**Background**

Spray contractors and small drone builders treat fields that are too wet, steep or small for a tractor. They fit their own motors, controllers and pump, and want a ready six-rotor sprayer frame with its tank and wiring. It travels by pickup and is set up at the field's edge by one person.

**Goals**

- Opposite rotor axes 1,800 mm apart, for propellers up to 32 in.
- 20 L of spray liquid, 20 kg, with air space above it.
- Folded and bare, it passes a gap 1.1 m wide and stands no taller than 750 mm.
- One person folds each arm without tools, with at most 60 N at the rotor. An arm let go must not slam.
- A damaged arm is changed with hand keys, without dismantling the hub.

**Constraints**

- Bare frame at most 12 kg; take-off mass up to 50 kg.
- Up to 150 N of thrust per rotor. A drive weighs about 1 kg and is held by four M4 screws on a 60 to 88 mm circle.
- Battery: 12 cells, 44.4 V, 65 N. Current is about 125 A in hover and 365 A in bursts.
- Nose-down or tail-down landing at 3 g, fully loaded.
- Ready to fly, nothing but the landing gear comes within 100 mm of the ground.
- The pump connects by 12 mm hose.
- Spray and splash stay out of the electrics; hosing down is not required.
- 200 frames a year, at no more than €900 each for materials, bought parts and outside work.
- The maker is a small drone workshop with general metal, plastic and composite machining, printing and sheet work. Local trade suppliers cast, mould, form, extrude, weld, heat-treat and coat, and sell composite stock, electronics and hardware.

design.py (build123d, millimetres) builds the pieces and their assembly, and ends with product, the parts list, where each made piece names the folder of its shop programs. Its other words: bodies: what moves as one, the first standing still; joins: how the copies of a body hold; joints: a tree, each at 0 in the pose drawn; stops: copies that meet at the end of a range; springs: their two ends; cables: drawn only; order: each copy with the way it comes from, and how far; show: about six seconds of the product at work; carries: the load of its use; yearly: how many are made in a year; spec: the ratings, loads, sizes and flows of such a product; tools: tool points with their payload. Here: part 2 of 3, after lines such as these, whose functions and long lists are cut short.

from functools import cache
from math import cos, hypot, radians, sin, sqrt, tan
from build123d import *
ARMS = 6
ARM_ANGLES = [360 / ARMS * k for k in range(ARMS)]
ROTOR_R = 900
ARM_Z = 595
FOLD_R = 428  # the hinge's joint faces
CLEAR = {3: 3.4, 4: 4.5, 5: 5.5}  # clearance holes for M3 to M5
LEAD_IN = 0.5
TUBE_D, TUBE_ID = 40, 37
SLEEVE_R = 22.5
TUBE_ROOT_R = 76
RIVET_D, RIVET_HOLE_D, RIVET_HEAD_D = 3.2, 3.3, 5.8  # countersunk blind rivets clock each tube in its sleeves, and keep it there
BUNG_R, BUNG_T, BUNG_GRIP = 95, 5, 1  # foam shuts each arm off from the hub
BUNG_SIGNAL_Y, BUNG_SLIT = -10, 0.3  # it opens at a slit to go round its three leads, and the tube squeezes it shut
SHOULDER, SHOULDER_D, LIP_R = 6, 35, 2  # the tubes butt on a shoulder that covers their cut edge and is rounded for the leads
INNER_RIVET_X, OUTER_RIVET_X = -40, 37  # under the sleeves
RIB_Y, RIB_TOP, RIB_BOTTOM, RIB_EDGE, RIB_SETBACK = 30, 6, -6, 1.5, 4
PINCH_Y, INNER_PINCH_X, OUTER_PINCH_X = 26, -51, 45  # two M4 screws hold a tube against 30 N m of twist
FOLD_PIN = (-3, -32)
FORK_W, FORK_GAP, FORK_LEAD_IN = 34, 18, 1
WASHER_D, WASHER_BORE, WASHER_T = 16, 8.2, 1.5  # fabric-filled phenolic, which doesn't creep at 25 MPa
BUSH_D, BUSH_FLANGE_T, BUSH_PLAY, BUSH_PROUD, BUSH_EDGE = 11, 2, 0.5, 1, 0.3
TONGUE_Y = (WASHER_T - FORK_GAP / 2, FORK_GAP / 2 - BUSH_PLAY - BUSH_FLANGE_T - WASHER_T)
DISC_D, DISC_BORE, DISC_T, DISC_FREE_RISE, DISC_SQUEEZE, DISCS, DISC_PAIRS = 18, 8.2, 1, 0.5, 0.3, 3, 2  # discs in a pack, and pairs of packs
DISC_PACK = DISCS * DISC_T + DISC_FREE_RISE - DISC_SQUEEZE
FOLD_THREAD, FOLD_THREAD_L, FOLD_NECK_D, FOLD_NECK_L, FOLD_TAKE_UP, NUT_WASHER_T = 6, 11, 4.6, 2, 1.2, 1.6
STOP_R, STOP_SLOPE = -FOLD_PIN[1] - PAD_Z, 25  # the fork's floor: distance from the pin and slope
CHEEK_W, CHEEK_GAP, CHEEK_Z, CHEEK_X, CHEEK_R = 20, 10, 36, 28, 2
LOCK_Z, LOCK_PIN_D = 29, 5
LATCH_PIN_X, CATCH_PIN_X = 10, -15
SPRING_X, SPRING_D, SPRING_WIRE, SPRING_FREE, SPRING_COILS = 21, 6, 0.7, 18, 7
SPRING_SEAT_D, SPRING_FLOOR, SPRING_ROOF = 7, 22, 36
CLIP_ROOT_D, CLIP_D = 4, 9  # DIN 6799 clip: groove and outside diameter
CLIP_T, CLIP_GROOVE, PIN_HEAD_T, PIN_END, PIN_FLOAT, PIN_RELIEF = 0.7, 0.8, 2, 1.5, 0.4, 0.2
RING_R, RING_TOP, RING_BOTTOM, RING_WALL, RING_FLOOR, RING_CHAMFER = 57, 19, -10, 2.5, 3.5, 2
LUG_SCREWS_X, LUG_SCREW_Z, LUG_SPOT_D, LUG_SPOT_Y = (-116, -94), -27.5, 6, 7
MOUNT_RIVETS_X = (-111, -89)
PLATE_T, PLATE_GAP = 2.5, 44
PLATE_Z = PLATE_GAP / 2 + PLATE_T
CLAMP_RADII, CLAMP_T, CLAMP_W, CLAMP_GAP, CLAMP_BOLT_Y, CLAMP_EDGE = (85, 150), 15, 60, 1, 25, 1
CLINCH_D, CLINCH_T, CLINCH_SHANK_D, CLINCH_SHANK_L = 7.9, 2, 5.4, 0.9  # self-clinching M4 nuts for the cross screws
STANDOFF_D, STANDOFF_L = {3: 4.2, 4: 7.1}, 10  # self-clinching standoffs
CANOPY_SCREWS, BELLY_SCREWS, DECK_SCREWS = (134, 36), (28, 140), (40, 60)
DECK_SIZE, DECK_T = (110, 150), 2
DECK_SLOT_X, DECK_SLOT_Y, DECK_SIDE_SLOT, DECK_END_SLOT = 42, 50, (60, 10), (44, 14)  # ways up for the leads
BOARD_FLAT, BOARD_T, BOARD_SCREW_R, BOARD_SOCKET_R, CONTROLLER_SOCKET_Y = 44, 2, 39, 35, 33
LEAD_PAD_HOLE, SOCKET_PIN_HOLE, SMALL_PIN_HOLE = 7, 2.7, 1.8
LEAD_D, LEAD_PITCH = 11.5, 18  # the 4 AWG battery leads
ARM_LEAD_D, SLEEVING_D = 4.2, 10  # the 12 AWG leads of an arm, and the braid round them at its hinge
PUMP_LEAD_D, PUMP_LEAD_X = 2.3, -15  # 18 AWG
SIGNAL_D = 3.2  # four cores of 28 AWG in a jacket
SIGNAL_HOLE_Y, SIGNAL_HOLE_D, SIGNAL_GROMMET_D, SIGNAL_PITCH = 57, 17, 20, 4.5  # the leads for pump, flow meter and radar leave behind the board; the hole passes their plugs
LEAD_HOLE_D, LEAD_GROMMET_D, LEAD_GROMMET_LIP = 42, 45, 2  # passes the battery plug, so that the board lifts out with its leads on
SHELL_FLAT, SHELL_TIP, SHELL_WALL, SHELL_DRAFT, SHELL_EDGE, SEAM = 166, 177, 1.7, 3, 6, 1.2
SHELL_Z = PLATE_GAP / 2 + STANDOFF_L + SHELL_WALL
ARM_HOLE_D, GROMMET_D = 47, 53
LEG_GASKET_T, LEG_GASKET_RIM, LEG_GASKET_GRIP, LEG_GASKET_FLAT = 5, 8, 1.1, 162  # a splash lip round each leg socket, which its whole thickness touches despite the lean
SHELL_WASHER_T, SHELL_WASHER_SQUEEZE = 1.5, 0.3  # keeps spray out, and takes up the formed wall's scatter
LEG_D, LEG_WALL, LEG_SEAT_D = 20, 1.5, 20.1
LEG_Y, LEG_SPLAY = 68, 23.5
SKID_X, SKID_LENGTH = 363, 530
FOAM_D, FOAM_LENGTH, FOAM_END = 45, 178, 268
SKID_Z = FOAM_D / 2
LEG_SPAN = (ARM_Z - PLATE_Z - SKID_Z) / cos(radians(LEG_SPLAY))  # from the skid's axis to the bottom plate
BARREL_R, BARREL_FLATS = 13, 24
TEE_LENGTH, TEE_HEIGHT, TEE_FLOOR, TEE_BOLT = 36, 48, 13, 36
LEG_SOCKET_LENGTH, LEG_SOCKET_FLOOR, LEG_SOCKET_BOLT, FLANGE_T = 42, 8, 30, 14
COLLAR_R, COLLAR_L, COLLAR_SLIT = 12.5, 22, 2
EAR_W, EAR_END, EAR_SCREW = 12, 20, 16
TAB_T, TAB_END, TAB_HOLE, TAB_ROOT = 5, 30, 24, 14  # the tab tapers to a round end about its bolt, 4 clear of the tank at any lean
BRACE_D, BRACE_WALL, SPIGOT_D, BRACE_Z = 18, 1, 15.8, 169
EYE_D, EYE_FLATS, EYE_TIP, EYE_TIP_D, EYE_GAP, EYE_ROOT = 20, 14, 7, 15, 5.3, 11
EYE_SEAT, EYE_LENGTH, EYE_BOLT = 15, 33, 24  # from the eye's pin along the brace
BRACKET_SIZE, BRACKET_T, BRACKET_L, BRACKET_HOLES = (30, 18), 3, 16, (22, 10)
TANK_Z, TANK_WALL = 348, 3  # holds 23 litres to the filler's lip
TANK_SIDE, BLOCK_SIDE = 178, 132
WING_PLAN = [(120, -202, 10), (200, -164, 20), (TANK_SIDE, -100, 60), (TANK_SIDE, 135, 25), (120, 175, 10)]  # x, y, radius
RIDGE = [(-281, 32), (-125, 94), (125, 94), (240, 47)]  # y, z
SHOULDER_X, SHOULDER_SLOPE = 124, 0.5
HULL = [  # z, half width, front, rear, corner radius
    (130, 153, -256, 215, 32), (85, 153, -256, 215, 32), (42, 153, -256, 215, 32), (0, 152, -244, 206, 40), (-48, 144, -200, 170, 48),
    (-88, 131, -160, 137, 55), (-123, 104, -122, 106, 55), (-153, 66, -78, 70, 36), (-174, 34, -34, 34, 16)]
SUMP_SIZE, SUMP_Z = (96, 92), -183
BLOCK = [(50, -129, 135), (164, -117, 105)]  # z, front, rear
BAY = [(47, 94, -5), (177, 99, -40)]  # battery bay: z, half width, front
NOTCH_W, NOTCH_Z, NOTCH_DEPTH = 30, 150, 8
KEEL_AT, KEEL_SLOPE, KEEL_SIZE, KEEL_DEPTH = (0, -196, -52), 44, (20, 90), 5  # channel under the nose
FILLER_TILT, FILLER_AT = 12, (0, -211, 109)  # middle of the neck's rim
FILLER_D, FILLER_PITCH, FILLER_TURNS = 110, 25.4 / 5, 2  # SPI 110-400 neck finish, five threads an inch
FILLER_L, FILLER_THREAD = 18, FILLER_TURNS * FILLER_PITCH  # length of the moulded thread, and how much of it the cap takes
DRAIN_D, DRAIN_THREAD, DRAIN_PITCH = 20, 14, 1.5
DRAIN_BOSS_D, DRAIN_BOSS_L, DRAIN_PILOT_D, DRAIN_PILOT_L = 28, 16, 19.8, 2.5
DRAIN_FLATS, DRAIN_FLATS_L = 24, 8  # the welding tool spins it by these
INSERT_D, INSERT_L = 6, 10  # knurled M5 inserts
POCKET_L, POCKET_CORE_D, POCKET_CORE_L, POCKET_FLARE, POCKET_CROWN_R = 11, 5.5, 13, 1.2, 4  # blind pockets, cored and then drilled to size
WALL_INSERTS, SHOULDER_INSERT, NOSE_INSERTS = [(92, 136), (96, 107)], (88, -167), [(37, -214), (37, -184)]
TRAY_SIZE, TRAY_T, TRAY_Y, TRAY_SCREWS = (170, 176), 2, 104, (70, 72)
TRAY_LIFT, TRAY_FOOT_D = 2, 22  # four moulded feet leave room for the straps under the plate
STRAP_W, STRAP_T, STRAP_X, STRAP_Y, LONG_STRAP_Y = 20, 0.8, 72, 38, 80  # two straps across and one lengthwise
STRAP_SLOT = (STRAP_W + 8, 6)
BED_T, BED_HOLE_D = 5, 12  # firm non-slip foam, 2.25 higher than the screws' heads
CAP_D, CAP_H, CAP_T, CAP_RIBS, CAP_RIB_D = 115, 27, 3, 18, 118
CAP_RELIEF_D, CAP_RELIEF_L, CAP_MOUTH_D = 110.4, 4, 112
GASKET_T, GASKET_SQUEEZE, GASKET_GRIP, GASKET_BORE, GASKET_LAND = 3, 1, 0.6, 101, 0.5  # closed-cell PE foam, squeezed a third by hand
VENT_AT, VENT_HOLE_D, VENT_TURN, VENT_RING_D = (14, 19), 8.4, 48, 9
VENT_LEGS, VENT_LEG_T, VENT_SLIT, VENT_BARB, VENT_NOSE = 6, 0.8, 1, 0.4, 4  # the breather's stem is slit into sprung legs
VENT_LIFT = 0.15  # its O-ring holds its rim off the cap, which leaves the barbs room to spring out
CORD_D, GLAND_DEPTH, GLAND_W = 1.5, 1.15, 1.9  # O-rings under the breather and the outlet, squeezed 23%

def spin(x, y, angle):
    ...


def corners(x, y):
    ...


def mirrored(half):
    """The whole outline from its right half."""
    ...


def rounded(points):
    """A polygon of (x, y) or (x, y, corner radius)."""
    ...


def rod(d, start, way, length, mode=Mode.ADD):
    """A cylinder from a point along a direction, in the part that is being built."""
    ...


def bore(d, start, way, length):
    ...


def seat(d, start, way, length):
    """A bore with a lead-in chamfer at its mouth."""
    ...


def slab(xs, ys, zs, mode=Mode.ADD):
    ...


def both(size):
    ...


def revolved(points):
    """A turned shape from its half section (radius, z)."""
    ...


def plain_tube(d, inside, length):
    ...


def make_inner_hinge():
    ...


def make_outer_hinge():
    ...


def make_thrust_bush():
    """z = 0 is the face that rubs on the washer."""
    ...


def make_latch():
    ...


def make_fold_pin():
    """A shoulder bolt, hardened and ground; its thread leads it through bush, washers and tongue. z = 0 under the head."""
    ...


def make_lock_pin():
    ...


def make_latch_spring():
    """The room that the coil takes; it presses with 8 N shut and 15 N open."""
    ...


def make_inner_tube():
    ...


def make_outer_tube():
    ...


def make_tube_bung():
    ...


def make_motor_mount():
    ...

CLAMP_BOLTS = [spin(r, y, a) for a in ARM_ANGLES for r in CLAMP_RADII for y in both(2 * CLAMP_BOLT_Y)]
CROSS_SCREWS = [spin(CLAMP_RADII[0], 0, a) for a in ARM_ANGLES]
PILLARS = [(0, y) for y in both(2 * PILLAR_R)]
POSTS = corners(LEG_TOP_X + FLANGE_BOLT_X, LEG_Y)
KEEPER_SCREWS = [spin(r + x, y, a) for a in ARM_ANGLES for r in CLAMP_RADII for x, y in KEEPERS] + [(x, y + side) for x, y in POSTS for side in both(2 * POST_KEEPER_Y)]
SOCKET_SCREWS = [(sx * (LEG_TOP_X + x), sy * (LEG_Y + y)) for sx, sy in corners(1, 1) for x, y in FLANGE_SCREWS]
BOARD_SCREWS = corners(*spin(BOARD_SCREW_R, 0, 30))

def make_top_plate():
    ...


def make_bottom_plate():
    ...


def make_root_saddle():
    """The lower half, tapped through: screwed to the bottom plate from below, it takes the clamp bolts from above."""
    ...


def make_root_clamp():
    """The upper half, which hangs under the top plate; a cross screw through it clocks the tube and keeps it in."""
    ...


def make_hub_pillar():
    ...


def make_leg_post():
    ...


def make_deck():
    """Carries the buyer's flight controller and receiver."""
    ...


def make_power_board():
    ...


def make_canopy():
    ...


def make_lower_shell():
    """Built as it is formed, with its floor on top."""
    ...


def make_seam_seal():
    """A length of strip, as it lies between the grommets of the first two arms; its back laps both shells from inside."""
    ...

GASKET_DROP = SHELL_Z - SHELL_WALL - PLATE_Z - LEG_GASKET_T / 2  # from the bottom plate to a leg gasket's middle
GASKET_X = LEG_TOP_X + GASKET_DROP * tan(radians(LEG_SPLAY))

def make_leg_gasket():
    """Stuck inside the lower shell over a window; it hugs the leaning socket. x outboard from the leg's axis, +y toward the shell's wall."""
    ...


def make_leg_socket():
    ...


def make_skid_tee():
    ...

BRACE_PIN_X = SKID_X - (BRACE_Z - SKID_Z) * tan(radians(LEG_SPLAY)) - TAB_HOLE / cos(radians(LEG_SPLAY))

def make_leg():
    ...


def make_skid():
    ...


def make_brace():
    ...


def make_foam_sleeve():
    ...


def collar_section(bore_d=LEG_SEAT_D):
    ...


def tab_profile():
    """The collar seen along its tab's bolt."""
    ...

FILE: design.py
def make_leg_collar():
    """Its tab takes a brace or a tank bracket; it slides to suit the moulded tank, and is then pinched on the leg."""
    with BuildPart() as collar:
        extrude(collar_section(), amount=COLLAR_L / 2, both=True)
        extrude(Plane.XZ * tab_profile(), amount=EAR_END, both=True, mode=Mode.INTERSECT)
        for end in (1, -1):
            seat(LEG_SEAT_D, (0, 0, end * COLLAR_L / 2), (0, 0, -end), COLLAR_L / 2)
        bore(CLEAR[4], (-TAB_HOLE, -TAB_T / 2, 0), (0, 1, 0), TAB_T)
        bore(CLEAR[3], (0, EAR_SCREW, 0), (1, 0, 0), EAR_W / 2)
        bore(3, (0, EAR_SCREW, 0), (-1, 0, 0), EAR_W / 2)
    return collar.part


def make_brace_end():
    """A fork on a spigot; z along the brace, from the fork's bolt."""
    with BuildPart() as end:
        add(revolved([(0, -EYE_TIP), (EYE_TIP_D / 2, -EYE_TIP), (EYE_D / 2, 0), (EYE_D / 2, EYE_SEAT), (SPIGOT_D / 2, EYE_SEAT),
                      (SPIGOT_D / 2, EYE_LENGTH - LEAD_IN), (SPIGOT_D / 2 - LEAD_IN, EYE_LENGTH), (0, EYE_LENGTH)]))
        slab(both(EYE_D), both(EYE_GAP), (-EYE_TIP, EYE_ROOT), Mode.SUBTRACT)
        for side in (1, -1):
            slab(both(EYE_D), (side * EYE_FLATS / 2, side * EYE_D), (-EYE_TIP, EYE_ROOT), Mode.SUBTRACT)
        bore(CLEAR[4], (0, -EYE_D / 2, 0), (0, 1, 0), EYE_D)
        bore(CLEAR[3], (0, -EYE_D / 2, EYE_BOLT), (0, 1, 0), EYE_D)
    return end.part


def make_tank_bracket():
    """An angle: its long leg (x) lies on the tank, its short leg (y) on a collar's tab."""
    long, short = BRACKET_SIZE
    with BuildPart() as bracket:
        with BuildSketch():
            Polygon((0, 0), (long, 0), (long, BRACKET_T), (BRACKET_T, BRACKET_T), (BRACKET_T, short), (0, short), align=None)
        extrude(amount=BRACKET_L / 2, both=True)
        bore(CLEAR[5], (BRACKET_HOLES[0], 0, 0), (0, 1, 0), BRACKET_T)
        bore(CLEAR[4], (0, BRACKET_HOLES[1], 0), (1, 0, 0), BRACKET_T)
    return bracket.part


# ================================================================ tank
FILLER = Plane(FILLER_AT, x_dir=(1, 0, 0), z_dir=(0, -sin(radians(FILLER_TILT)), cos(radians(FILLER_TILT))))


def pad(z, half_width, front, rear, radius):
    with BuildSketch(Plane.XY.offset(z)) as level:
        with Locations((0, (front + rear) / 2)):
            RectangleRounded(2 * half_width, rear - front, radius)
    return level.sketch


def tank_roof(inset):
    """All that lies under the tank's top, which falls to the front, the rear and the sides."""
    with BuildPart() as roof:
        for y, z in RIDGE:
            top = z - 1.1 * inset
            with BuildSketch(Plane.XZ.offset(-y)):
                add(rounded(mirrored([(210, -200), (210, top - (210 - SHOULDER_X) * SHOULDER_SLOPE), (SHOULDER_X, top, 30)])))
        loft(ruled=True)
        fillet([e for e in roof.edges() if abs(abs(e.center().Y) - RIDGE[2][0]) < 0.01 and e.bounding_box().min.Z > 0], 60)
    return roof.part


def tank_belly(inset):
    """A boat's hull that drains to the sump."""
    levels = []
    for k, (z, half_width, front, rear, radius) in enumerate(HULL):
        above, below = HULL[max(k - 1, 0)], HULL[min(k + 1, len(HULL) - 1)]
        side, fore, aft = (inset * hypot(1, (above[i] - below[i]) / (above[0] - below[0])) for i in (1, 2, 3))
        levels.append(pad(z, half_width - side, front + fore, rear - aft, radius - (inset + side) / 2))
    with BuildPart() as belly:
        loft(levels)
    return belly.part


def tank_block(inset):
    """The raised part that reaches up between the legs."""
    with BuildPart() as block:
        loft([pad(z - inset, BLOCK_SIDE - inset, front + inset, rear - inset, 22 - inset) for z, front, rear in BLOCK], ruled=True)
        fillet(block.faces().sort_by(Axis.Z)[-1].edges(), 8 - inset)
    return block.part


def tank_hull(inset):
    """The belly under its roof, with a wing on each side for the brackets."""
    plan, top = rounded(mirrored(WING_PLAN)), HULL[0][0]
    with BuildPart() as wings:
        extrude(Plane.XY.offset(inset) * (Face(plan.outer_wire().offset_2d(-inset)) if inset else plan), amount=top - inset, dir=(0, 0, 1))
        fillet(wings.faces().sort_by(Axis.Z)[0].edges(), 6 - inset)
    with BuildPart() as hull:
        add(tank_belly(inset))
        add(wings.part)
        fillet([e for e in hull.edges(Select.NEW) if e.center().Z < top - 1], 8 + inset)
        add(tank_roof(inset), mode=Mode.INTERSECT)
        fillet([e for e in hull.edges(Select.NEW)], 10 - inset)
    return hull.part


@cache
def tank_body(inset=0, neck=0):
    """The tank's outside, or with an inset the room inside it; neck: how far the filler runs on past its rim."""
    with BuildPart() as sump:
        extrude(pad(SUMP_Z + inset, SUMP_SIZE[0] / 2 - inset, inset - SUMP_SIZE[1] / 2, SUMP_SIZE[1] / 2 - inset, 16 - inset), amount=60)
        fillet(sump.faces().sort_by(Axis.Z)[0].edges(), 6 - inset)
    with BuildPart() as bay:
        loft([pad(z - inset, half_width + inset, front - 0.8 * inset, 300, 14 + inset) for z, half_width, front in BAY], ruled=True)
        fillet(bay.faces().sort_by(Axis.Z)[0].edges(), 5 + inset)
    (foot_z, foot_y, _), (head_z, head_y, _) = BLOCK
    wall = lambda z: foot_y + (head_y - foot_y) * (z - foot_z) / (head_z - foot_z) + NOTCH_DEPTH + inset
    low, floor = RIDGE[1][1] + 12 - inset, NOTCH_Z - inset
    with BuildPart() as notch:  # a channel over the block and down its front
        with BuildSketch(Plane.YZ):
            add(rounded([(0, floor), (0, 200), (-150, 200), (-150, low), (wall(low), low, 3 + inset), (wall(floor), floor, 10 - inset)]))
        extrude(amount=NOTCH_W / 2 + inset, both=True)
        fillet([e for e in notch.edges() if abs(e.center().X) > 1 and e.center().Z < 170 and e.center().Y > -149], 2 + inset)
    with BuildPart() as keel:
        with BuildSketch(Plane(KEEL_AT, x_dir=(1, 0, 0), z_dir=(0, *spin(0, -1, -KEEL_SLOPE))).offset(-KEEL_DEPTH - inset)):
            RectangleRounded(KEEL_SIZE[0] + 0.8 * inset, KEEL_SIZE[1] + 0.8 * inset, 8 + 0.4 * inset)
        extrude(amount=20, taper=-45)
        fillet(keel.faces().sort_by(Axis((0, 0, 0), (0, 1, 1)))[-1].edges(), 3 + inset)
    with BuildPart() as filler:
        rod(FILLER_D - 2 * inset, FILLER.origin + FILLER.z_dir * neck, -FILLER.z_dir, 85 + neck)
    with BuildPart() as tank:
        add(tank_hull(inset))
        for feature, mode, blend in (
            (sump.part, Mode.ADD, 3 + inset), (tank_block(inset), Mode.ADD, 5 + inset), (filler.part, Mode.ADD, 9 + inset),
            (bay.part, Mode.SUBTRACT, 6 - inset), (notch.part, Mode.SUBTRACT, 5 - inset), (keel.part, Mode.SUBTRACT, 6 - inset),
        ):
            add(feature, mode=mode)
            fillet(tank.edges(Select.NEW), blend)
        foot = TRAY_FOOT_D / 2 - 0.4 * inset
        with Locations(*[(x, TRAY_Y + y, BAY[0][0] - inset) for x, y in corners(*TRAY_SCREWS)]):
            Cone(foot + TRAY_LIFT, foot, TRAY_LIFT, align=(Align.CENTER, Align.CENTER, Align.MIN))
    return tank.part


def bracket_pin(side):
    """x and height of the bolt that joins a collar to the bracket on a tank wall at x = side."""
    x = side + BRACKET_HOLES[1]
    return x, SKID_Z + (SKID_X - x - TAB_HOLE / cos(radians(LEG_SPLAY))) / tan(radians(LEG_SPLAY))


BRACKET_Y = LEG_Y - TAB_T / 2


def skin_plane(body, start, way):
    """The tangent plane where a ray first meets a body."""
    ray = Axis(start, way)
    hits = [hit for face in body.faces_intersected_by_axis(ray) for hit in face.find_intersection_points(ray)]
    point, normal = min(hits, key=lambda hit: (hit[0] - ray.position).length)
    return Plane(point, z_dir=normal if normal.dot(ray.direction) < 0 else -normal)


@cache
def insert_seats():
    """A plane on the tank's skin for each insert: eight for the brackets, four for the battery plate, ten for pump and fittings."""
    seats = [Plane((sx * side, sy * (BRACKET_Y - BRACKET_HOLES[0]), bracket_pin(side)[1] - TANK_Z), z_dir=(sx, 0, 0)) for side in (TANK_SIDE, BLOCK_SIDE) for sx, sy in corners(1, 1)]
    seats += [Plane((x, TRAY_Y + y, BAY[0][0] + TRAY_LIFT), z_dir=(0, 0, 1)) for x, y in corners(*TRAY_SCREWS)]
    block, roof, belly = tank_block(0), tank_roof(0), tank_belly(0)
    for sx in (1, -1):
        seats += [skin_plane(block, (sx * x, -300, z), (0, 1, 0)) for x, z in WALL_INSERTS]
        seats += [skin_plane(roof, (sx * SHOULDER_INSERT[0], SHOULDER_INSERT[1], 300), (0, 0, -1))]
        seats += [skin_plane(belly, (sx * x, y, -300), (0, 0, 1)) for x, y in NOSE_INSERTS]
    return seats


def insert_boss():
    """The melt closes round the pin that cores a pocket; z = 0 is the tank's skin."""
    r, end = POCKET_CORE_D / 2 + TANK_WALL, -POCKET_CORE_L - TANK_WALL
    with BuildPart() as boss:
        with BuildSketch(Plane.XZ):
            add(rounded([(0, -1), (0, end), (r, end, POCKET_CROWN_R), (r, -TANK_WALL - POCKET_FLARE), (r + POCKET_FLARE + 1, 1 - TANK_WALL), (r, -1)]))
        revolve(axis=Axis.Z)
    return boss.part


def make_tank():
    """One moulding with its threaded neck; the wall is unbroken behind every insert."""
    boss, point = insert_boss(), (INSERT_D - POCKET_CORE_D) / 2 * tan(radians(31))
    pocket = revolved([(0, 1), (INSERT_D / 2, 1), (INSERT_D / 2, -POCKET_L), (POCKET_CORE_D / 2, -POCKET_L - point), (POCKET_CORE_D / 2, -POCKET_CORE_L), (0, -POCKET_CORE_L)])
    with BuildPart() as tank:
        add(tank_body())
        add(tank_body(TANK_WALL, 1), mode=Mode.SUBTRACT)
        bore(DRAIN_D, (0, 0, SUMP_Z - 1), (0, 0, 1), 2 * TANK_WALL)
        # such inserts are usually moulded in; here they are melted into cored, blind pockets afterwards
        with Locations(*insert_seats()):
            add(boss)
            add(pocket, mode=Mode.SUBTRACT)
    return tank.part


def make_drain_boss():
    """Spin-welded under the sump; M14 x 1.5 for a push-in fitting."""
    with BuildPart() as boss:
        rod(DRAIN_BOSS_D, (0, 0, 0), (0, 0, -1), DRAIN_BOSS_L)
        rod(DRAIN_PILOT_D, (0, 0, 0), (0, 0, 1), DRAIN_PILOT_L)
        chamfer(boss.edges().sort_by(Axis.Z)[-1], LEAD_IN)
        bore(DRAIN_THREAD, (0, 0, DRAIN_PILOT_L), (0, 0, -1), DRAIN_PILOT_L + DRAIN_BOSS_L)
        bore(DRAIN_THREAD + 2 * GLAND_W, (0, 0, -DRAIN_BOSS_L), (0, 0, 1), GLAND_DEPTH)
        for side in (1, -1):
            slab(both(DRAIN_BOSS_D), (side * DRAIN_FLATS / 2, side * DRAIN_BOSS_D), (-DRAIN_BOSS_L, DRAIN_FLATS_L - DRAIN_BOSS_L), Mode.SUBTRACT)
    return boss.part


def tray_outline(screw_hole):
    with BuildSketch() as outline:
        RectangleRounded(*TRAY_SIZE, 12)
        with Locations(*corners(*TRAY_SCREWS)):
            Circle(screw_hole / 2, mode=Mode.SUBTRACT)
        with Locations(*corners(STRAP_X, STRAP_Y)):
            SlotOverall(*STRAP_SLOT, rotation=90, mode=Mode.SUBTRACT)
        with GridLocations(0, 2 * LONG_STRAP_Y, 1, 2):
            SlotOverall(*STRAP_SLOT, mode=Mode.SUBTRACT)
    return outline.sketch


def make_battery_plate():
    with BuildPart() as plate:
        with BuildSketch():
            add(tray_outline(CLEAR[5]))
            with GridLocations(66, 22, 2, 7):
                SlotOverall(40, 10, mode=Mode.SUBTRACT)
        extrude(amount=TRAY_T)
    return plate.part


def make_battery_pad():
    """A flat bed for the pack, stuck on the plate."""
    with BuildPart() as bed:
        extrude(tray_outline(BED_HOLE_D), amount=BED_T)
    return bed.part


CAP_SEAT = GASKET_LAND + GASKET_T - GASKET_SQUEEZE  # the cap's underside above the neck's rim
CAP_THREAD_START, CAP_THREAD_END = -GASKET_LAND - CAP_RELIEF_L, -CAP_SEAT - FILLER_THREAD


def make_cap():
    """A bought closure for the SPI 110-400 neck; z = 0 is the underside of its top."""
    r, skirt, lean = CAP_D / 2, CAP_T - CAP_H, tan(radians(1)) * CAP_H
    with BuildPart() as cap:
        with BuildSketch(Plane.XZ):
            add(rounded([(0, skirt), (r + lean / 2, skirt), (r - lean / 2, CAP_T + 1, 1.5), (r - 7, CAP_T + 1), (r - 8, CAP_T), (3, CAP_T), (2, CAP_T + 1), (0, CAP_T + 1)]))
        revolve(axis=Axis.Z)
        with PolarLocations(CAP_RIB_D / 2 - 2, CAP_RIBS):
            with Locations((0, 0, skirt)):
                Cone(2.4, 1.5, CAP_H - 2, align=(Align.CENTER, Align.CENTER, Align.MIN))
        roof = [(0, 0), (GASKET_BORE / 2 - GASKET_LAND, 0), (GASKET_BORE / 2, -GASKET_LAND)]
        relief = [(CAP_RELIEF_D / 2, -GASKET_LAND), (CAP_RELIEF_D / 2, CAP_THREAD_START)]  # holds the gasket
        mouth = [(CAP_MOUTH_D / 2, CAP_THREAD_END), (CAP_MOUTH_D / 2, skirt), (0, skirt)]
        add(revolved([*roof, *relief, (FILLER_D / 2, CAP_THREAD_START), (FILLER_D / 2, CAP_THREAD_END), *mouth]), mode=Mode.SUBTRACT)
        bore(VENT_HOLE_D, (*VENT_AT, 0), (0, 0, 1), CAP_T)
    return cap.part


def make_cap_gasket():
    return plain_tube(CAP_RELIEF_D + GASKET_GRIP, GASKET_BORE, GASKET_T)


# ================================================================ bought parts
def hexagon(across_flats, start, length, mode=Mode.ADD):
    with BuildSketch(Plane.XY.offset(start), mode=Mode.PRIVATE) as outline:
        RegularPolygon(across_flats / 2, 6, major_radius=False)
    extrude(outline.sketch, amount=length, mode=mode)


def make_cap_screw(m, length):
    head, key = {3: (5.5, 2.5), 4: (7, 3)}[m]
    with BuildPart() as screw:
        rod(head, (0, 0, 0), (0, 0, 1), m)
        chamfer(screw.edges().sort_by(Axis.Z)[-1], m / 12)
        rod(m, (0, 0, 0), (0, 0, -1), length)
        hexagon(key, m, -0.55 * m, Mode.SUBTRACT)
    return screw.part


def make_button_screw(m, length):
    head, height, key = 1.9 * m, 0.55 * m, {3: 2, 4: 2.5, 5: 3}[m]
    with BuildPart() as screw:
        with BuildSketch(Plane.XZ):
            with BuildLine():
                Polyline((0.4 * m, height), (0, height), (0, -length), (m / 2, -length), (m / 2, 0), (head / 2, 0), (head / 2, 0.15 * height))
                RadiusArc((head / 2, 0.15 * height), (0.4 * m, height), -1.2 * m)
            make_face()
        revolve(axis=Axis.Z)
        hexagon(key, height, -0.6 * height, Mode.SUBTRACT)
    return screw.part


def make_lock_nut(m):
    flats, height = {3: (5.5, 4), 4: (7, 5), 6: (10, 7)}[m]
    with BuildPart() as nut:
        hexagon(flats, 0, 0.8 * m)
        rod(flats - 0.4, (0, 0, 0), (0, 0, 1), height)
        bore(m, (0, 0, 0), (0, 0, 1), height)
    return nut.part


def make_lock_clip():
    with BuildPart() as clip:
        add(plain_tube(CLIP_D, CLIP_ROOT_D, CLIP_T))
        slab((0, CLIP_D), both(0.82 * CLIP_ROOT_D), (0, CLIP_T), Mode.SUBTRACT)
    return clip.part


def make_disc_spring():
    """As it is squeezed; free, its cone is 0.5 high."""
    rise = DISC_FREE_RISE - DISC_SQUEEZE
    return revolved([(DISC_BORE / 2, rise), (DISC_D / 2, 0), (DISC_D / 2, DISC_T), (DISC_BORE / 2, DISC_T + rise)])


def make_nut_washer():
    return plain_tube(12, 6.4, NUT_WASHER_T)


def make_rivet():
    """As set; z = 0 is the top of its head."""
    r, head, bulb, grip = RIVET_D / 2, RIVET_HEAD_D / 2, 2.2, SLEEVE_R - TUBE_ID / 2 + 0.1
    return revolved([(1, 0), (head, 0), (r, r - head), (r, -grip), (bulb, -grip), (bulb, -grip - 1.5), (r, -grip - 2.5), (0, -grip - 2.5), (0, -2), (1, -2)])


def make_clinch_nut():
    return revolved([(2, CLINCH_T), (CLINCH_D / 2, CLINCH_T), (CLINCH_D / 2, 0), (CLINCH_SHANK_D / 2, 0), (CLINCH_SHANK_D / 2, -CLINCH_SHANK_L), (2, -CLINCH_SHANK_L)])


def make_standoff(m):
    """Self-clinching; drawn without the flush head and the groove that the plate flows into"""
    return plain_tube(STANDOFF_D[m], m, STANDOFF_L)


def make_shell_washer():
    return plain_tube(8, 4, SHELL_WASHER_T)


def make_fold_washer():
    return plain_tube(WASHER_D, WASHER_BORE, WASHER_T)


GROMMET_GROOVE = SHELL_WALL + GROMMET_D / 2 * tan(radians(SHELL_DRAFT))


def grommet(inside, hole, outside, groove, lip):
    """z = 0 is the groove's upper wall."""
    return revolved([(inside / 2, lip), (outside / 2 - 1, lip), (outside / 2, lip - 1), (outside / 2, 0), (hole / 2, 0), (hole / 2, -groove), (outside / 2, -groove), (outside / 2, -groove - lip), (inside / 2, -groove - lip)])


def make_arm_grommet():
    return grommet(TUBE_D, ARM_HOLE_D, GROMMET_D, GROMMET_GROOVE, 2)


def belly_grommet(hole, outside, leads):
    """Split, to go round the leads; one groove takes the bottom plate, the other the lower shell. leads: diameter, x and y."""
    with BuildPart() as bush:
        add(grommet(0, hole, outside, SHELL_Z - PLATE_GAP / 2, LEAD_GROMMET_LIP))
        rod(outside, (0, 0, -PLATE_T), (0, 0, -1), STANDOFF_L - PLATE_T)
        for d, x, y in leads:
            with Locations((x, y)):
                Hole(d / 2)
    return bush.part


def make_lead_grommet():
    return belly_grommet(LEAD_HOLE_D, LEAD_GROMMET_D, [(LEAD_D, 0, y) for y in both(LEAD_PITCH)] + [(PUMP_LEAD_D, *at) for at in PUMP_LEADS])


def make_signal_grommet():
    return belly_grommet(SIGNAL_HOLE_D, SIGNAL_GROMMET_D, [(SIGNAL_D, 0, k * SIGNAL_PITCH) for k in BELLY_LEADS])


def cable_tie(d, span):
    """Drawn tight round a row of leads; a pull on their plugs lands on the grommet, not on solder or contacts."""
    with BuildPart() as tie:
        with BuildSketch():
            SlotCenterToCenter(span, d + 2, rotation=90)
            SlotCenterToCenter(span, d, rotation=90, mode=Mode.SUBTRACT)
        extrude(amount=2.5)
    return tie.part


def make_lead_tie():
    return cable_tie(LEAD_D, LEAD_PITCH)


def make_signal_tie():
    return cable_tie(SIGNAL_D, 2 * SIGNAL_PITCH)


def make_skid_plug():
    inside = LEG_D / 2 - LEG_WALL
    ribs = [corner for z in (-10, -7, -4) for corner in ((inside, z - 1), (inside + 0.3, z), (inside, z + 0.5))]
    return revolved([(0, -12), (inside - 1, -12), *ribs, (inside, 0), (LEG_D / 2, 0), (LEG_D / 2, 1.5), (inside - 2, 1.5), (inside - 2, -10), (0, -10)])


def make_tank_insert():
    """Drawn without its knurls"""
    return revolved([(2.5, 0), (INSERT_D / 2, 0), (INSERT_D / 2, -INSERT_L), (2.5, -INSERT_L)])


def make_o_ring(inside):
    with BuildPart() as ring:
        Torus((inside + CORD_D) / 2, CORD_D / 2)
    return ring.part


def make_breather():
    """Snaps into the cap on an O-ring; lets air in as the tank drains."""
    stem, gland, tip = VENT_HOLE_D / 2, VENT_RING_D / 2 + GLAND_W, -CAP_T - VENT_NOSE
    with BuildPart() as breather:
        add(revolved([(0, tip), (stem - 0.3, tip), (stem + VENT_BARB, -CAP_T), (stem, -CAP_T), (stem, GLAND_DEPTH), (gland, GLAND_DEPTH), (gland, VENT_LIFT), (10.5, VENT_LIFT), (10.5, 5), (8, 11), (5, 14), (0, 14)]))
        rod(10, (-16, 0, 8), (1, 0, 0), 27)
        rod(5, (0, 0, 8), (1, 0, 0), 23)
        bore(3, (0, 0, 8), (1, 0, 0), 23)
        bore(3, (0, 0, 9.5), (0, 0, -1), 20)
        bore(VENT_HOLE_D - 2 * VENT_LEG_T, (0, 0, tip), (0, 0, 1), GLAND_DEPTH - tip)
        with Locations((0, 0, tip)), PolarLocations(stem, VENT_LEGS):
            Box(stem / 2, VENT_SLIT, GLAND_DEPTH - tip, align=(Align.CENTER, Align.CENTER, Align.MIN), mode=Mode.SUBTRACT)
    return breather.part


ELBOW_DROP, ELBOW_REACH = 19, 26


def make_outlet_elbow():
    with BuildPart() as elbow:
        rod(DRAIN_THREAD, (0, 0, 0), (0, 0, 1), 11)
        hexagon(19, 0, -7)
        rod(18, (0, 0, -7), (0, 0, -1), ELBOW_DROP - 7)
        with Locations((0, 0, -ELBOW_DROP)):
            Sphere(9.5)
        rod(18.5, (0, 0, -ELBOW_DROP), (0, -1, 0), ELBOW_REACH)
        bore(9, (0, 0, 11), (0, 0, -1), 11 + ELBOW_DROP)
        bore(12, (0, 3, -ELBOW_DROP), (0, -1, 0), ELBOW_REACH + 3)
    return elbow.part


def make_outlet_collet():
    return plain_tube(19, 12, 4)  # takes 12 mm hose


def strap(slot_at, over):
    """Drawn tight round the empty plate and its pad, and over what lies on them."""
    length, height = 2 * slot_at - STRAP_SLOT[1], TRAY_T + BED_T + 2 * over
    with BuildPart() as loop:
        with BuildSketch(Plane.XZ):
            with Locations((0, (TRAY_T + BED_T) / 2)):
                RectangleRounded(length + 2 * STRAP_T, height + 2 * STRAP_T, STRAP_T)
                Rectangle(length, height, mode=Mode.SUBTRACT)
        extrude(amount=STRAP_W / 2, both=True)
    return loop.part


def make_battery_strap():
    return strap(STRAP_X, 0)


def make_long_strap():
    return strap(LONG_STRAP_Y, STRAP_T)


# width, height, pitch of the poles; housings without their ribs and contacts
XT30, XT60, QS12 = (10.2, 5.2, 5), (15.5, 8.2, 7.2), (36, 18, LEAD_PITCH)
DT2, JWPF4, GH4 = (15, 15, 5), (11, 7, 2), (6.25, 4.2, 1.25)
SOCKET_BODY, PLUG_NOSE, PLUG_GRIP, PLUG_L, PUMP_PLUG_L, BATTERY_PLUG_L, SIGNAL_PLUG_L, DECK_PLUG_L = 7.7, 7.7, 0.05, 16, 28, 50, 18, 5.7
BOOT_WALL, BOOT_LAP, BOOT_GRIP, BOOT_INSET = 1.2, 8, 0.3, 3  # a boot laps the buyer's half of a power plug; the inset keeps its ends off the ring's wall
BELLY_LEADS = (-1, 0, 1)  # pump control, flow meter, radar
POLES = {"black": -1, "red": 1}  # the side of each plug and socket, in its own y, on which minus and plus lie
PUMP_LEADS = [(PUMP_LEAD_X, side * XT30[2] / 2) for side in POLES.values()]


def keyed(width, height, z):
    """The section of an XT plug; the two corners at its minus pole are cut off as its key."""
    w, h, key = width / 2, height / 2, height / 4
    return rounded([(w, z - h), (w, z + h), (key - w, z + h), (-w, z + h - key), (-w, z - h + key), (key - w, z - h)])


def make_arm_socket():
    """Lies on the board; x from its solder pins toward the arm."""
    width, height, _ = XT60
    with BuildPart() as socket:
        slab((-2, SOCKET_BODY), both(width), (0, height))
        for y in both(XT60[2]):
            rod(SOCKET_PIN_HOLE - 0.2, (0, y, 0), (0, 0, -1), BOARD_T + 1)
        extrude(Plane.YZ.offset(SOCKET_BODY) * keyed(width - 2 + PLUG_GRIP, height - 2 + PLUG_GRIP, height / 2), amount=PLUG_NOSE)
    return socket.part


def make_controller_socket():
    """Stands on the board, under the top plate's opening; minus toward -x."""
    width, height, pitch = XT30
    with BuildPart() as socket:
        extrude(keyed(width, height, 0), amount=4)
        extrude(keyed(width - 1.4, height - 1.4, 0), amount=10)
        for x in both(pitch):
            rod(SMALL_PIN_HOLE - 0.2, (x, 0, 0), (0, 0, -1), BOARD_T + 1)
            bore(2, (x, 0, 10), (0, 0, -1), 6)
    return socket.part


def plug(size, length, nose=PLUG_NOSE):
    width, height, _ = size
    with BuildPart() as body:
        extrude(Plane.YZ * keyed(width, height, height / 2), amount=length)
        extrude(Plane.YZ * keyed(width - 2, height - 2, height / 2), amount=nose, mode=Mode.SUBTRACT)
    return body.part


def make_arm_plug():
    return plug(XT60, PLUG_L)


def make_battery_plug():
    return plug(QS12, BATTERY_PLUG_L)


def plug_boot(size, length, lead_d):
    """Keeps splash out of a plug and its mate; x as in the plug, with the leads' holes at its back."""
    width, height, pitch = size
    with BuildPart() as boot:
        with BuildSketch(Plane.YZ.offset(-BOOT_LAP)):
            with Locations((0, height / 2)):
                RectangleRounded(width + 2 * BOOT_WALL, height + 2 * BOOT_WALL, 2)
        extrude(amount=BOOT_LAP + length + BOOT_WALL)
        extrude(Plane.YZ.offset(-BOOT_LAP) * keyed(width - BOOT_GRIP, height - BOOT_GRIP, height / 2), amount=BOOT_LAP + length, mode=Mode.SUBTRACT)
        for y in both(pitch):
            bore(lead_d, (length, y, height / 2), (1, 0, 0), BOOT_WALL)
    return boot.part


def make_motor_boot():
    return plug_boot(XT60, PLUG_L, ARM_LEAD_D)


def make_battery_boot():
    return plug_boot(QS12, BATTERY_PLUG_L, LEAD_D)


def make_pump_plug():
    return plug(DT2, PUMP_PLUG_L)


def make_signal_plug():
    return plug(JWPF4, SIGNAL_PLUG_L)


def make_deck_plug():
    return plug(GH4, DECK_PLUG_L, DECK_PLUG_L / 2)


# ================================================================ places
HUB = Location((0, 0, ARM_Z))
TANK = Location((0, 0, TANK_Z))
CAP = TANK * FILLER.location * Pos(0, 0, CAP_SEAT)
TRAY = TANK * Pos(0, TRAY_Y, BAY[0][0] + TRAY_LIFT)
OUTLET = TANK * Pos(0, 0, SUMP_Z - DRAIN_BOSS_L)
BOARD_Z = STANDOFF_L - PLATE_Z
ROOTS = [HUB * Rot(0, 0, a) for a in ARM_ANGLES]
HINGES = [root * Pos(FOLD_R, 0, 0) for root in ROOTS]
MOUNTS = [root * Pos(ROTOR_R, 0, 0) for root in ROOTS]
SOCKETS = [root * Pos(BOARD_SOCKET_R, 0, BOARD_Z + BOARD_T) for root in ROOTS]
# a motor plug is tucked on edge into its ring, between two motor screws, at the end of a tail that lets it be drawn out below
TAIL_R, TAIL_ANGLE = RING_R - RING_WALL - XT60[1] / 2 - 1.5, 45
MOTOR_PLUG = Rot(0, 0, TAIL_ANGLE) * Pos(TAIL_R - BOOT_INSET - XT60[1] / 2, -PLUG_L / 2, RING_TOP - RING_FLOOR - BOOT_WALL - XT60[0] / 2) * Rot(0, 0, 90) * Rot(90, 0, 0)
# its signal plug lies likewise on the ring's other side
SIGNAL_TAIL_Z = RING_TOP - RING_FLOOR - JWPF4[0] / 2
RING_PLUG = Rot(0, 0, -TAIL_ANGLE) * Pos(TAIL_R + JWPF4[1] / 2, SIGNAL_PLUG_L / 2, SIGNAL_TAIL_Z) * Rot(0, 0, -90) * Rot(90, 0, 0)

# until the flight controller takes them, the signal leads' inner plugs lie on the deck, each at the slot that its lead rises through: six for the arms, three for the belly
DECK_TOP, DECK_PLUG_PITCH, SIGNAL_BEND = PLATE_GAP / 2 + STANDOFF_L + DECK_T, 7.5, 10
SIDE_EDGE, END_EDGE = DECK_SLOT_X - DECK_SIDE_SLOT[1] / 2, DECK_SLOT_Y - DECK_END_SLOT[1] / 2
DECK_PLUGS = [HUB * Rot(0, 0, a) * Pos(edge - 2 - DECK_PLUG_L, y, DECK_TOP) for a, edge, y in (
    (0, SIDE_EDGE, BUNG_SIGNAL_Y), (90, END_EDGE, -2 * DECK_PLUG_PITCH), (90, END_EDGE, 2 * DECK_PLUG_PITCH),
    (180, SIDE_EDGE, BUNG_SIGNAL_Y), (270, END_EDGE, -2 * DECK_PLUG_PITCH), (270, END_EDGE, 2 * DECK_PLUG_PITCH),
    *[(90, END_EDGE, k * DECK_PLUG_PITCH) for k in BELLY_LEADS])]
# until they are plugged in, these lie on the tank's top beside the battery bay
BELLY_PLUGS = [TANK * Pos(9 - BLOCK_SIDE, SIGNAL_HOLE_Y + k * (JWPF4[0] + 3), BLOCK[1][0]) for k in BELLY_LEADS]
BATTERY_PLUG = TANK * Pos(BLOCK_SIDE + 11, 0, BLOCK[1][0] + BOOT_WALL) * Rot(0, 0, 180)
PUMP_PLUG = TANK * Pos(4 - BLOCK_SIDE, 0, BLOCK[1][0])
ALONG_X, ALONG_Y, FLIP = Rot(0, 90, 0), Rot(-90, 0, 0), Rot(180, 0, 0)  # where each turns a piece's z: to +x, +y, -z
SIDES = [Rot(0, 0, 0), Rot(0, 0, 180)]
STATIONS = [(side, end) for side in SIDES for end in (1, -1)]
FEET = [side * Pos(SKID_X, end * LEG_Y, SKID_Z) * Rot(0, -LEG_SPLAY, 0) for side, end in STATIONS]
LEG_HEADS = [foot * Pos(0, 0, LEG_SPAN) for foot in FEET]
SKIDS = [side * Pos(SKID_X, 0, SKID_Z) * Rot(0, -LEG_SPLAY, 0) for side in SIDES]
TAB_HEIGHTS = (BRACE_Z, bracket_pin(TANK_SIDE)[1], bracket_pin(BLOCK_SIDE)[1])
COLLARS = [
    foot * Pos(0, 0, (z - SKID_Z + TAB_HOLE * sin(radians(LEG_SPLAY))) / cos(radians(LEG_SPLAY))) * Rot(90 - 90 * end, 0, 0)
    for z in TAB_HEIGHTS for foot, (_, end) in zip(FEET, STATIONS)]
EYES = [side * Pos(BRACE_PIN_X, end * LEG_Y, BRACE_Z) * Rot(90 - 90 * end, 0, 0) * Rot(0, -90, 0) for side, end in STATIONS]
BRACKETS = [
    side * Location(Plane((wall, end * BRACKET_Y, bracket_pin(wall)[1]), x_dir=(0, -end, 0), z_dir=(0, 0, end)))
    for wall in (TANK_SIDE, BLOCK_SIDE) for side, end in STATIONS]
# through bolts: the middle of the grip with z toward the head, and the grip
GEAR_BOLTS = [(foot * Pos(0, 0, z) * ALONG_X, BARREL_FLATS) for z in (TEE_BOLT, 0) for foot in FEET]
GEAR_BOLTS += [(head * Pos(0, 0, -LEG_SOCKET_BOLT) * Rot(-90 * end, 0, 0), BARREL_FLATS) for head, (_, end) in zip(LEG_HEADS, STATIONS)]
EYE_BOLTS = [(eye * ALONG_Y, EYE_FLATS) for eye in EYES]
BRACE_BOLTS = [(eye * Pos(0, 0, EYE_BOLT) * ALONG_Y, BRACE_D) for eye in EYES]
TAB_BOLTS = [(bracket * Pos((BRACKET_T - TAB_T) / 2, BRACKET_HOLES[1], 0) * Rot(0, -90, 0), TAB_T + BRACKET_T) for bracket in BRACKETS]
FOLD_PINS = [hinge * Pos(FOLD_PIN[0], 0, FOLD_PIN[1]) * ALONG_Y for hinge in HINGES]
DISC_RIMS = [[pin * Pos(0, 0, FORK_W / 2 + BUSH_PROUD + (2 * k + 1) * DISC_PACK) for pin in FOLD_PINS] for k in range(DISC_PAIRS)[::-1]]  # where the packs of each pair meet, from the pin's head inward
LOCK_PINS = [hinge * Pos(x, 0, LOCK_Z) * ALONG_Y for x in (LATCH_PIN_X, CATCH_PIN_X) for hinge in HINGES]


def heads(bolts):
    return [place * Pos(0, 0, grip / 2) for place, grip in bolts]


def tails(bolts):
    return [place * Pos(0, 0, -grip / 2) * FLIP for place, grip in bolts]


def on_hub(points, z, turn=Location()):
    return [HUB * Pos(x, y, z) * turn for x, y in points]


SHELL_SEATS = on_hub(corners(*BELLY_SCREWS), -SHELL_Z, FLIP) + on_hub(corners(*CANOPY_SCREWS), SHELL_Z)
PLACES = {
    "Bottom plate": [HUB * Pos(0, 0, -PLATE_Z)],
    "Top plate": [HUB * Pos(0, 0, PLATE_GAP / 2)],
    "Root saddle": [root * Pos(r, 0, 0) * FLIP for root in ROOTS for r in CLAMP_RADII],
    "Saddle screw": on_hub(CLAMP_BOLTS, -PLATE_Z, FLIP),
    "Root clamp": [root * Pos(r, 0, 0) for root in ROOTS for r in CLAMP_RADII],
    "Leg post": on_hub(POSTS, 0),
    "Keeper screw": on_hub(KEEPER_SCREWS, PLATE_Z),
    "Clamp bolt": on_hub(CLAMP_BOLTS, PLATE_Z),
    "Clinch nut": on_hub(CROSS_SCREWS, PLATE_Z),
    "Cross screw": on_hub(CROSS_SCREWS, PLATE_Z + CLINCH_T),
    "Hub pillar": on_hub(PILLARS, 0),
    "Plate screw": on_hub(PILLARS, -PLATE_Z, FLIP) + on_hub(PILLARS, PLATE_Z),
    "Socket bolt": on_hub(SOCKET_SCREWS, PLATE_Z),
    "Standoff": on_hub(corners(*BELLY_SCREWS), -PLATE_GAP / 2, FLIP) + on_hub(corners(*CANOPY_SCREWS) + corners(*DECK_SCREWS), PLATE_GAP / 2),
    "Board standoff": on_hub(BOARD_SCREWS, -PLATE_Z),
    "Power board": [HUB * Pos(0, 0, BOARD_Z)],
    "Board screw": on_hub(BOARD_SCREWS, BOARD_Z + BOARD_T),
    "Arm socket": SOCKETS,
    "Arm plug": [socket * Pos(SOCKET_BODY, 0, 0) for socket in SOCKETS],
    "Motor plug": [mount * MOTOR_PLUG for mount in MOUNTS],
    "Motor boot": [mount * MOTOR_PLUG for mount in MOUNTS],
    "Controller socket": [HUB * Pos(0, CONTROLLER_SOCKET_Y, BOARD_Z + BOARD_T)],
    "Battery plug": [BATTERY_PLUG],
    "Battery boot": [BATTERY_PLUG],
    "Pump plug": [PUMP_PLUG],
    "Lead grommet": [HUB * Pos(0, 0, -PLATE_GAP / 2)],
    "Lead tie": [HUB * Pos(0, 0, LEAD_GROMMET_LIP - PLATE_GAP / 2)],
    "Signal grommet": [HUB * Pos(0, SIGNAL_HOLE_Y, -PLATE_GAP / 2)],
    "Signal tie": [HUB * Pos(0, SIGNAL_HOLE_Y, LEAD_GROMMET_LIP - PLATE_GAP / 2)],
    "Signal plug": [mount * RING_PLUG for mount in MOUNTS] + BELLY_PLUGS,
    "Deck plug": DECK_PLUGS,
    "Deck": [HUB * Pos(0, 0, PLATE_GAP / 2 + STANDOFF_L)],
    "Deck screw": on_hub(corners(*DECK_SCREWS), DECK_TOP),
    "Canopy": [HUB],
    "Lower shell": [HUB * FLIP],
    "Seam seal": ROOTS,
    "Leg gasket": [side * HUB * Pos(GASKET_X, end * LEG_Y, -PLATE_Z - GASKET_DROP) * Rot(90 - 90 * end, 0, 0) * Pos(0, 0, -LEG_GASKET_T / 2) for side, end in STATIONS],
    "Shell washer": SHELL_SEATS,
    "Shell screw": [place * Pos(0, 0, SHELL_WASHER_T - SHELL_WASHER_SQUEEZE) for place in SHELL_SEATS],
    "Arm grommet": [root * Pos(SHELL_TIP, 0, 0) * ALONG_X for root in ROOTS],
    "Inner tube": [root * Pos(TUBE_ROOT_R, 0, 0) * ALONG_X for root in ROOTS],
    "Tube bung": [root * Pos(BUNG_R, 0, 0) * ALONG_X for root in ROOTS],
    "Inner hinge": HINGES,
    "Outer hinge": HINGES,
    "Latch": HINGES,
    "Latch spring": [hinge * Pos(SPRING_X, 0, SPRING_FLOOR) for hinge in HINGES],
    "Fold pin": [rims * Pos(0, 0, DISC_PACK) for rims in DISC_RIMS[0]],
    "Disc spring": [rims * turn * Pos(0, 0, k * DISC_T) for pair in DISC_RIMS for turn, ks in ((Location(), range(DISCS)[::-1]), (FLIP, range(DISCS))) for k in ks for rims in pair],
    "Thrust bush": [pin * Pos(0, 0, TONGUE_Y[1] + WASHER_T) * Rot(0, 0, 180 - STOP_SLOPE) for pin in FOLD_PINS],
    "Nut washer": [pin * Pos(0, 0, -FORK_W / 2) * FLIP for pin in FOLD_PINS],
    "Fold nut": [pin * Pos(0, 0, -FORK_W / 2 - NUT_WASHER_T) * FLIP for pin in FOLD_PINS],
    "Fold washer": [pin * Pos(0, 0, y) for y in (TONGUE_Y[1], TONGUE_Y[0] - WASHER_T) for pin in FOLD_PINS],
    "Lock pin": [pin * Pos(0, 0, CHEEK_W / 2) for pin in LOCK_PINS],
    "Lock clip": [pin * Pos(0, 0, -CHEEK_W / 2 - PIN_FLOAT - CLIP_T) * Rot(0, 0, 90) for pin in LOCK_PINS],
    "Pinch screw": [hinge * Pos(x, y, RIB_TOP) for x in (INNER_PINCH_X, OUTER_PINCH_X) for y in both(2 * PINCH_Y) for hinge in HINGES],
    "Outer tube": [hinge * Pos(SHOULDER, 0, 0) * ALONG_X for hinge in HINGES],
    "Motor mount": MOUNTS,
    "Mount screw": [mount * Pos(x, -LUG_SPOT_Y, LUG_SCREW_Z) * Rot(90, 0, 0) for x in LUG_SCREWS_X for mount in MOUNTS],
    "Rivet": [hinge * Pos(x, 0, -SLEEVE_R) * FLIP for x in (INNER_RIVET_X, OUTER_RIVET_X) for hinge in HINGES] + [mount * Pos(x, 0, SLEEVE_R) for x in MOUNT_RIVETS_X for mount in MOUNTS],
    "Leg socket": LEG_HEADS,
    "Leg": [foot * Pos(0, 0, TEE_FLOOR) for foot in FEET],
    "Skid tee": FEET,
    "Skid": [skid * ALONG_Y * Pos(0, 0, -SKID_LENGTH / 2) for skid in SKIDS],
    "Foam sleeve": [skid * Rot(-90 * end, 0, 0) * Pos(0, 0, FOAM_END - FOAM_LENGTH) for skid in SKIDS for end in (1, -1)],
    "Skid plug": [skid * Rot(-90 * end, 0, 0) * Pos(0, 0, SKID_LENGTH / 2) for skid in SKIDS for end in (1, -1)],
    "Gear bolt": heads(GEAR_BOLTS),
    "Leg collar": COLLARS,
    "Collar screw": [collar * Pos(EAR_W / 2, EAR_SCREW, 0) * ALONG_X for collar in COLLARS],
    "Brace end": EYES,
    "Brace": [eye * Pos(0, 0, EYE_SEAT) for eye in EYES[:2]],
    "Fork bolt": heads(EYE_BOLTS),
    "Brace bolt": heads(BRACE_BOLTS),
    "Brace nut": tails(BRACE_BOLTS),
    "Tank bracket": BRACKETS,
    "Bracket bolt": heads(TAB_BOLTS),
    "Lock nut": tails(GEAR_BOLTS + EYE_BOLTS + TAB_BOLTS),
    "Tank": [TANK],
    "Tank insert": [TANK * plane.location for plane in insert_seats()],
    "Tank screw": [bracket * Pos(BRACKET_HOLES[0], BRACKET_T, 0) * ALONG_Y for bracket in BRACKETS] + [TRAY * Pos(x, y, TRAY_T) for x, y in corners(*TRAY_SCREWS)],
    "Drain boss": [TANK * Pos(0, 0, SUMP_Z)],
    "Outlet seal": [OUTLET * Pos(0, 0, GLAND_DEPTH / 2)],
    "Outlet elbow": [OUTLET],
    "Outlet collet": [OUTLET * Pos(0, -ELBOW_REACH, -ELBOW_DROP) * Rot(90, 0, 0)],
    "Battery plate": [TRAY],
    "Battery pad": [TRAY * Pos(0, 0, TRAY_T)],
    "Battery strap": [TRAY * Pos(0, y, 0) for y in both(2 * STRAP_Y)],
    "Long strap": [TRAY * Rot(0, 0, 90)],
    "Cap": [CAP],
    "Cap gasket": [CAP * Pos(0, 0, -GASKET_LAND - GASKET_T)],
    "Breather seal": [CAP * Pos(*VENT_AT, CAP_T + GLAND_DEPTH / 2)],
    "Breather": [CAP * Pos(*VENT_AT, CAP_T) * Rot(0, 0, VENT_TURN)],
}


def copies(name, piece):
    return [place * piece for place in PLACES[name]]


if __name__ == "__main__":
    assembly = Compound(children=[
        *copies("Bottom plate", make_bottom_plate()),  # Bottom plate
        *copies("Top plate", make_top_plate()),  # Top plate
        *copies("Root saddle", make_root_saddle()),  # Root saddle
        *copies("Saddle screw", make_button_screw(4, 10)),  # Saddle screw
        *copies("Root clamp", make_root_clamp()),  # Root clamp
        *copies("Leg post", make_leg_post()),  # Leg post
        *copies("Keeper screw", make_button_screw(3, 8)),  # Keeper screw
        *copies("Socket bolt", make_cap_screw(4, 55)),  # Socket bolt
        *copies("Clamp bolt", make_cap_screw(4, 35)),  # Clamp bolt
        *copies("Clinch nut", make_clinch_nut()),  # Clinch nut
        *copies("Cross screw", make_button_screw(4, 10)),  # Cross screw
        *copies("Hub pillar", make_hub_pillar()),  # Hub pillar
        *copies("Plate screw", make_button_screw(4, 10)),  # Plate screw
        *copies("Standoff", make_standoff(4)),  # Standoff
        *copies("Board standoff", make_standoff(3)),  # Board standoff
        *copies("Power board", make_power_board()),  # Power board
        *copies("Board screw", make_button_screw(3, 8)),  # Board screw
        *copies("Arm socket", make_arm_socket()),  # Arm socket
        *copies("Arm plug", make_arm_plug()),  # Arm plug
        *copies("Motor plug", make_arm_plug()),  # Motor plug
        *copies("Motor boot", make_motor_boot()),  # Motor boot
        *copies("Controller socket", make_controller_socket()),  # Controller socket
        *copies("Battery plug", make_battery_plug()),  # Battery plug
        *copies("Battery boot", make_battery_boot()),  # Battery boot
        *copies("Pump plug", make_pump_plug()),  # Pump plug
        *copies("Lead grommet", make_lead_grommet()),  # Lead grommet
        *copies("Lead tie", make_lead_tie()),  # Lead tie
        *copies("Signal grommet", make_signal_grommet()),  # Signal grommet
        *copies("Signal tie", make_signal_tie()),  # Signal tie
        *copies("Signal plug", make_signal_plug()),  # Signal plug
        *copies("Deck plug", make_deck_plug()),  # Deck plug
        *copies("Deck", make_deck()),  # Deck
        *copies("Deck screw", make_button_screw(4, 8)),  # Deck screw
        *copies("Canopy", make_canopy()),  # Canopy
        *copies("Lower shell", make_lower_shell()),  # Lower shell
        *copies("Seam seal", make_seam_seal()),  # Seam seal
        *copies("Leg gasket", make_leg_gasket()),  # Leg gasket
        *copies("Shell washer", make_shell_washer()),  # Shell washer
        *copies("Shell screw", make_button_screw(4, 10)),  # Shell screw
        *copies("Arm grommet", make_arm_grommet()),  # Arm grommet
        *copies("Inner tube", make_inner_tube()),  # Inner tube
        *copies("Tube bung", make_tube_bung()),  # Tube bung
        *copies("Inner hinge", make_inner_hinge()),  # Inner hinge
        *copies("Outer hinge", make_outer_hinge()),  # Outer hinge
        *copies("Latch", make_latch()),  # Latch
        *copies("Latch spring", make_latch_spring()),  # Latch spring
        *copies("Fold pin", make_fold_pin()),  # Fold pin
        *copies("Disc spring", make_disc_spring()),  # Disc spring
        *copies("Thrust bush", make_thrust_bush()),  # Thrust bush
        *copies("Nut washer", make_nut_washer()),  # Nut washer
        *copies("Fold nut", make_lock_nut(FOLD_THREAD)),  # Fold nut
        *copies("Fold washer", make_fold_washer()),  # Fold washer
        *copies("Lock pin", make_lock_pin()),  # Lock pin
        *copies("Lock clip", make_lock_clip()),  # Lock clip
        *copies("Pinch screw", make_cap_screw(4, 12)),  # Pinch screw
        *copies("Outer tube", make_outer_tube()),  # Outer tube
        *copies("Motor mount", make_motor_mount()),  # Motor mount
        *copies("Mount screw", make_cap_screw(3, 14)),  # Mount screw
        *copies("Rivet", make_rivet()),  # Rivet
        *copies("Leg socket", make_leg_socket()),  # Leg socket
        *copies("Leg", make_leg()),  # Leg
        *copies("Skid tee", make_skid_tee()),  # Skid tee
        *copies("Skid", make_skid()),  # Skid
        *copies("Foam sleeve", make_foam_sleeve()),  # Foam sleeve
        *copies("Skid plug", make_skid_plug()),  # Skid plug
        *copies("Gear bolt", make_button_screw(4, 30)),  # Gear bolt
        *copies("Leg collar", make_leg_collar()),  # Leg collar
        *copies("Collar screw", make_cap_screw(3, 12)),  # Collar screw
        *copies("Brace end", make_brace_end()),  # Brace end
        *copies("Brace", make_brace()),  # Brace
        *copies("Fork bolt", make_button_screw(4, 20)),  # Fork bolt
        *copies("Brace bolt", make_cap_screw(3, 25)),  # Brace bolt
        *copies("Brace nut", make_lock_nut(3)),  # Brace nut
        *copies("Tank bracket", make_tank_bracket()),  # Tank bracket
        *copies("Bracket bolt", make_button_screw(4, 14)),  # Bracket bolt
        *copies("Lock nut", make_lock_nut(4)),  # Lock nut
        *copies("Tank", make_tank()),  # Tank
        *copies("Tank insert", make_tank_insert()),  # Tank insert
        *copies("Tank screw", make_button_screw(5, 12)),  # Tank screw
        *copies("Drain boss", make_drain_boss()),  # Drain boss
        *copies("Outlet seal", make_o_ring(DRAIN_THREAD)),  # Outlet seal
        *copies("Outlet elbow", make_outlet_elbow()),  # Outlet elbow
        *copies("Outlet collet", make_outlet_collet()),  # Outlet collet
        *copies("Battery plate", make_battery_plate()),  # Battery plate
        *copies("Battery pad", make_battery_pad()),  # Battery pad
        *copies("Battery strap", make_battery_strap()),  # Battery strap
        *copies("Long strap", make_long_strap()),  # Long strap
        *copies("Cap", make_cap()),  # Cap
        *copies("Cap gasket", make_cap_gasket()),  # Cap gasket
        *copies("Breather seal", make_o_ring(VENT_RING_D)),  # Breather seal
        *copies("Breather", make_breather()),  # Breather
    ])


# ================================================================ product
def names(piece, numbers=None):
    return [f"{piece}-{n}" for n in (numbers or range(1, len(PLACES[piece]) + 1))]


def span(first, count):
    return range(first, first + count)


def point(place, x=0, y=0, z=0):
    return [round(v, 3) for v in (place * Pos(x, y, z)).position]


def way(place, x=0, y=0, z=1):
    return [round(v, 5) for v in (place * Pos(x, y, z)).position - place.position]


def put(piece, numbers, direction, travel):
    return {"put": names(piece, numbers), "from": direction, "travel": travel}


def slid(piece, numbers, travel, x=0, y=0, z=1):
    """A step for each copy, which comes in along a direction of its own."""
    return [put(piece, [n], way(PLACES[piece][n - 1], x, y, z), travel) for n in numbers or span(1, len(PLACES[piece]))]


def made(name, material, finish, **more):
    return {name: {"folder": name.lower().replace(" ", "_"), "material": material, "finish": finish, **more}}


def thread(male, d, pitch, start, end):
    return {"male": male, "d": d, "pitch": pitch, "from": list(start), "to": list(end)}


UP, DOWN = [0, 0, 1], [0, 0, -1]
ALLOY, BLACK, STAINLESS, LAMINATE = "aluminium 6061-T6", "#17181a anodised", "stainless steel", "#1d1e20 plastic"
CARBON = {"material": "carbon fibre", "finish": "#2a2a2b plastic"}
YELLOW = {"material": "PA6", "finish": "#e8b416 plastic"}
RUBBER = {"material": "rubber EPDM", "finish": "black rubber"}
BLACK_PLUG = {"material": "PA6", "finish": "black plastic"}
FOAM = ("foam", "#262626 rubber")  # closed-cell EPDM
CARBON_GRAMS, GEAR_GRAMS = 0.28, 0.135  # a millimetre of tube
EACH = span(1, ARMS)
SLOSH_BAR = 0.25  # the tank is vented: only the head and the slosh of its liquid press on it
OUTLET_UNIT = "self-sealing push-in elbow M14x1.5 for 12 mm hose"  # shut until the buyer's pump hose is pushed in; drawn open

pieces = {
    **made("Bottom plate", ALLOY, BLACK), **made("Top plate", ALLOY, BLACK),
    **made("Root saddle", ALLOY, BLACK), **made("Root clamp", ALLOY, BLACK), **made("Hub pillar", ALLOY, "#a01c20 anodised"), **made("Leg post", ALLOY, BLACK),
    **made("Deck", "phenolic laminate", LAMINATE), **made("Battery plate", "phenolic laminate", LAMINATE),
    **made("Power board", "FR4", "green"),
    **made("Canopy", "ABS", "#f8f8f6 plastic"), **made("Lower shell", "ABS", "#f8f8f6 plastic"),
    **made("Inner hinge", ALLOY, BLACK), **made("Outer hinge", ALLOY, BLACK), **made("Latch", ALLOY, BLACK),
    **made("Latch spring", "stainless steel 304", STAINLESS), **made("Thrust bush", "stainless steel 303", STAINLESS),
    **made("Fold pin", "stainless steel 420", "blackened steel"), **made("Lock pin", "stainless steel 420", "blackened steel"),
    **made("Motor mount", ALLOY, "aluminium"),
    **made("Leg socket", ALLOY, BLACK), **made("Skid tee", ALLOY, BLACK),
    **made("Leg collar", ALLOY, BLACK), **made("Brace", ALLOY, BLACK), **made("Brace end", ALLOY, BLACK), **made("Tank bracket", ALLOY, BLACK),
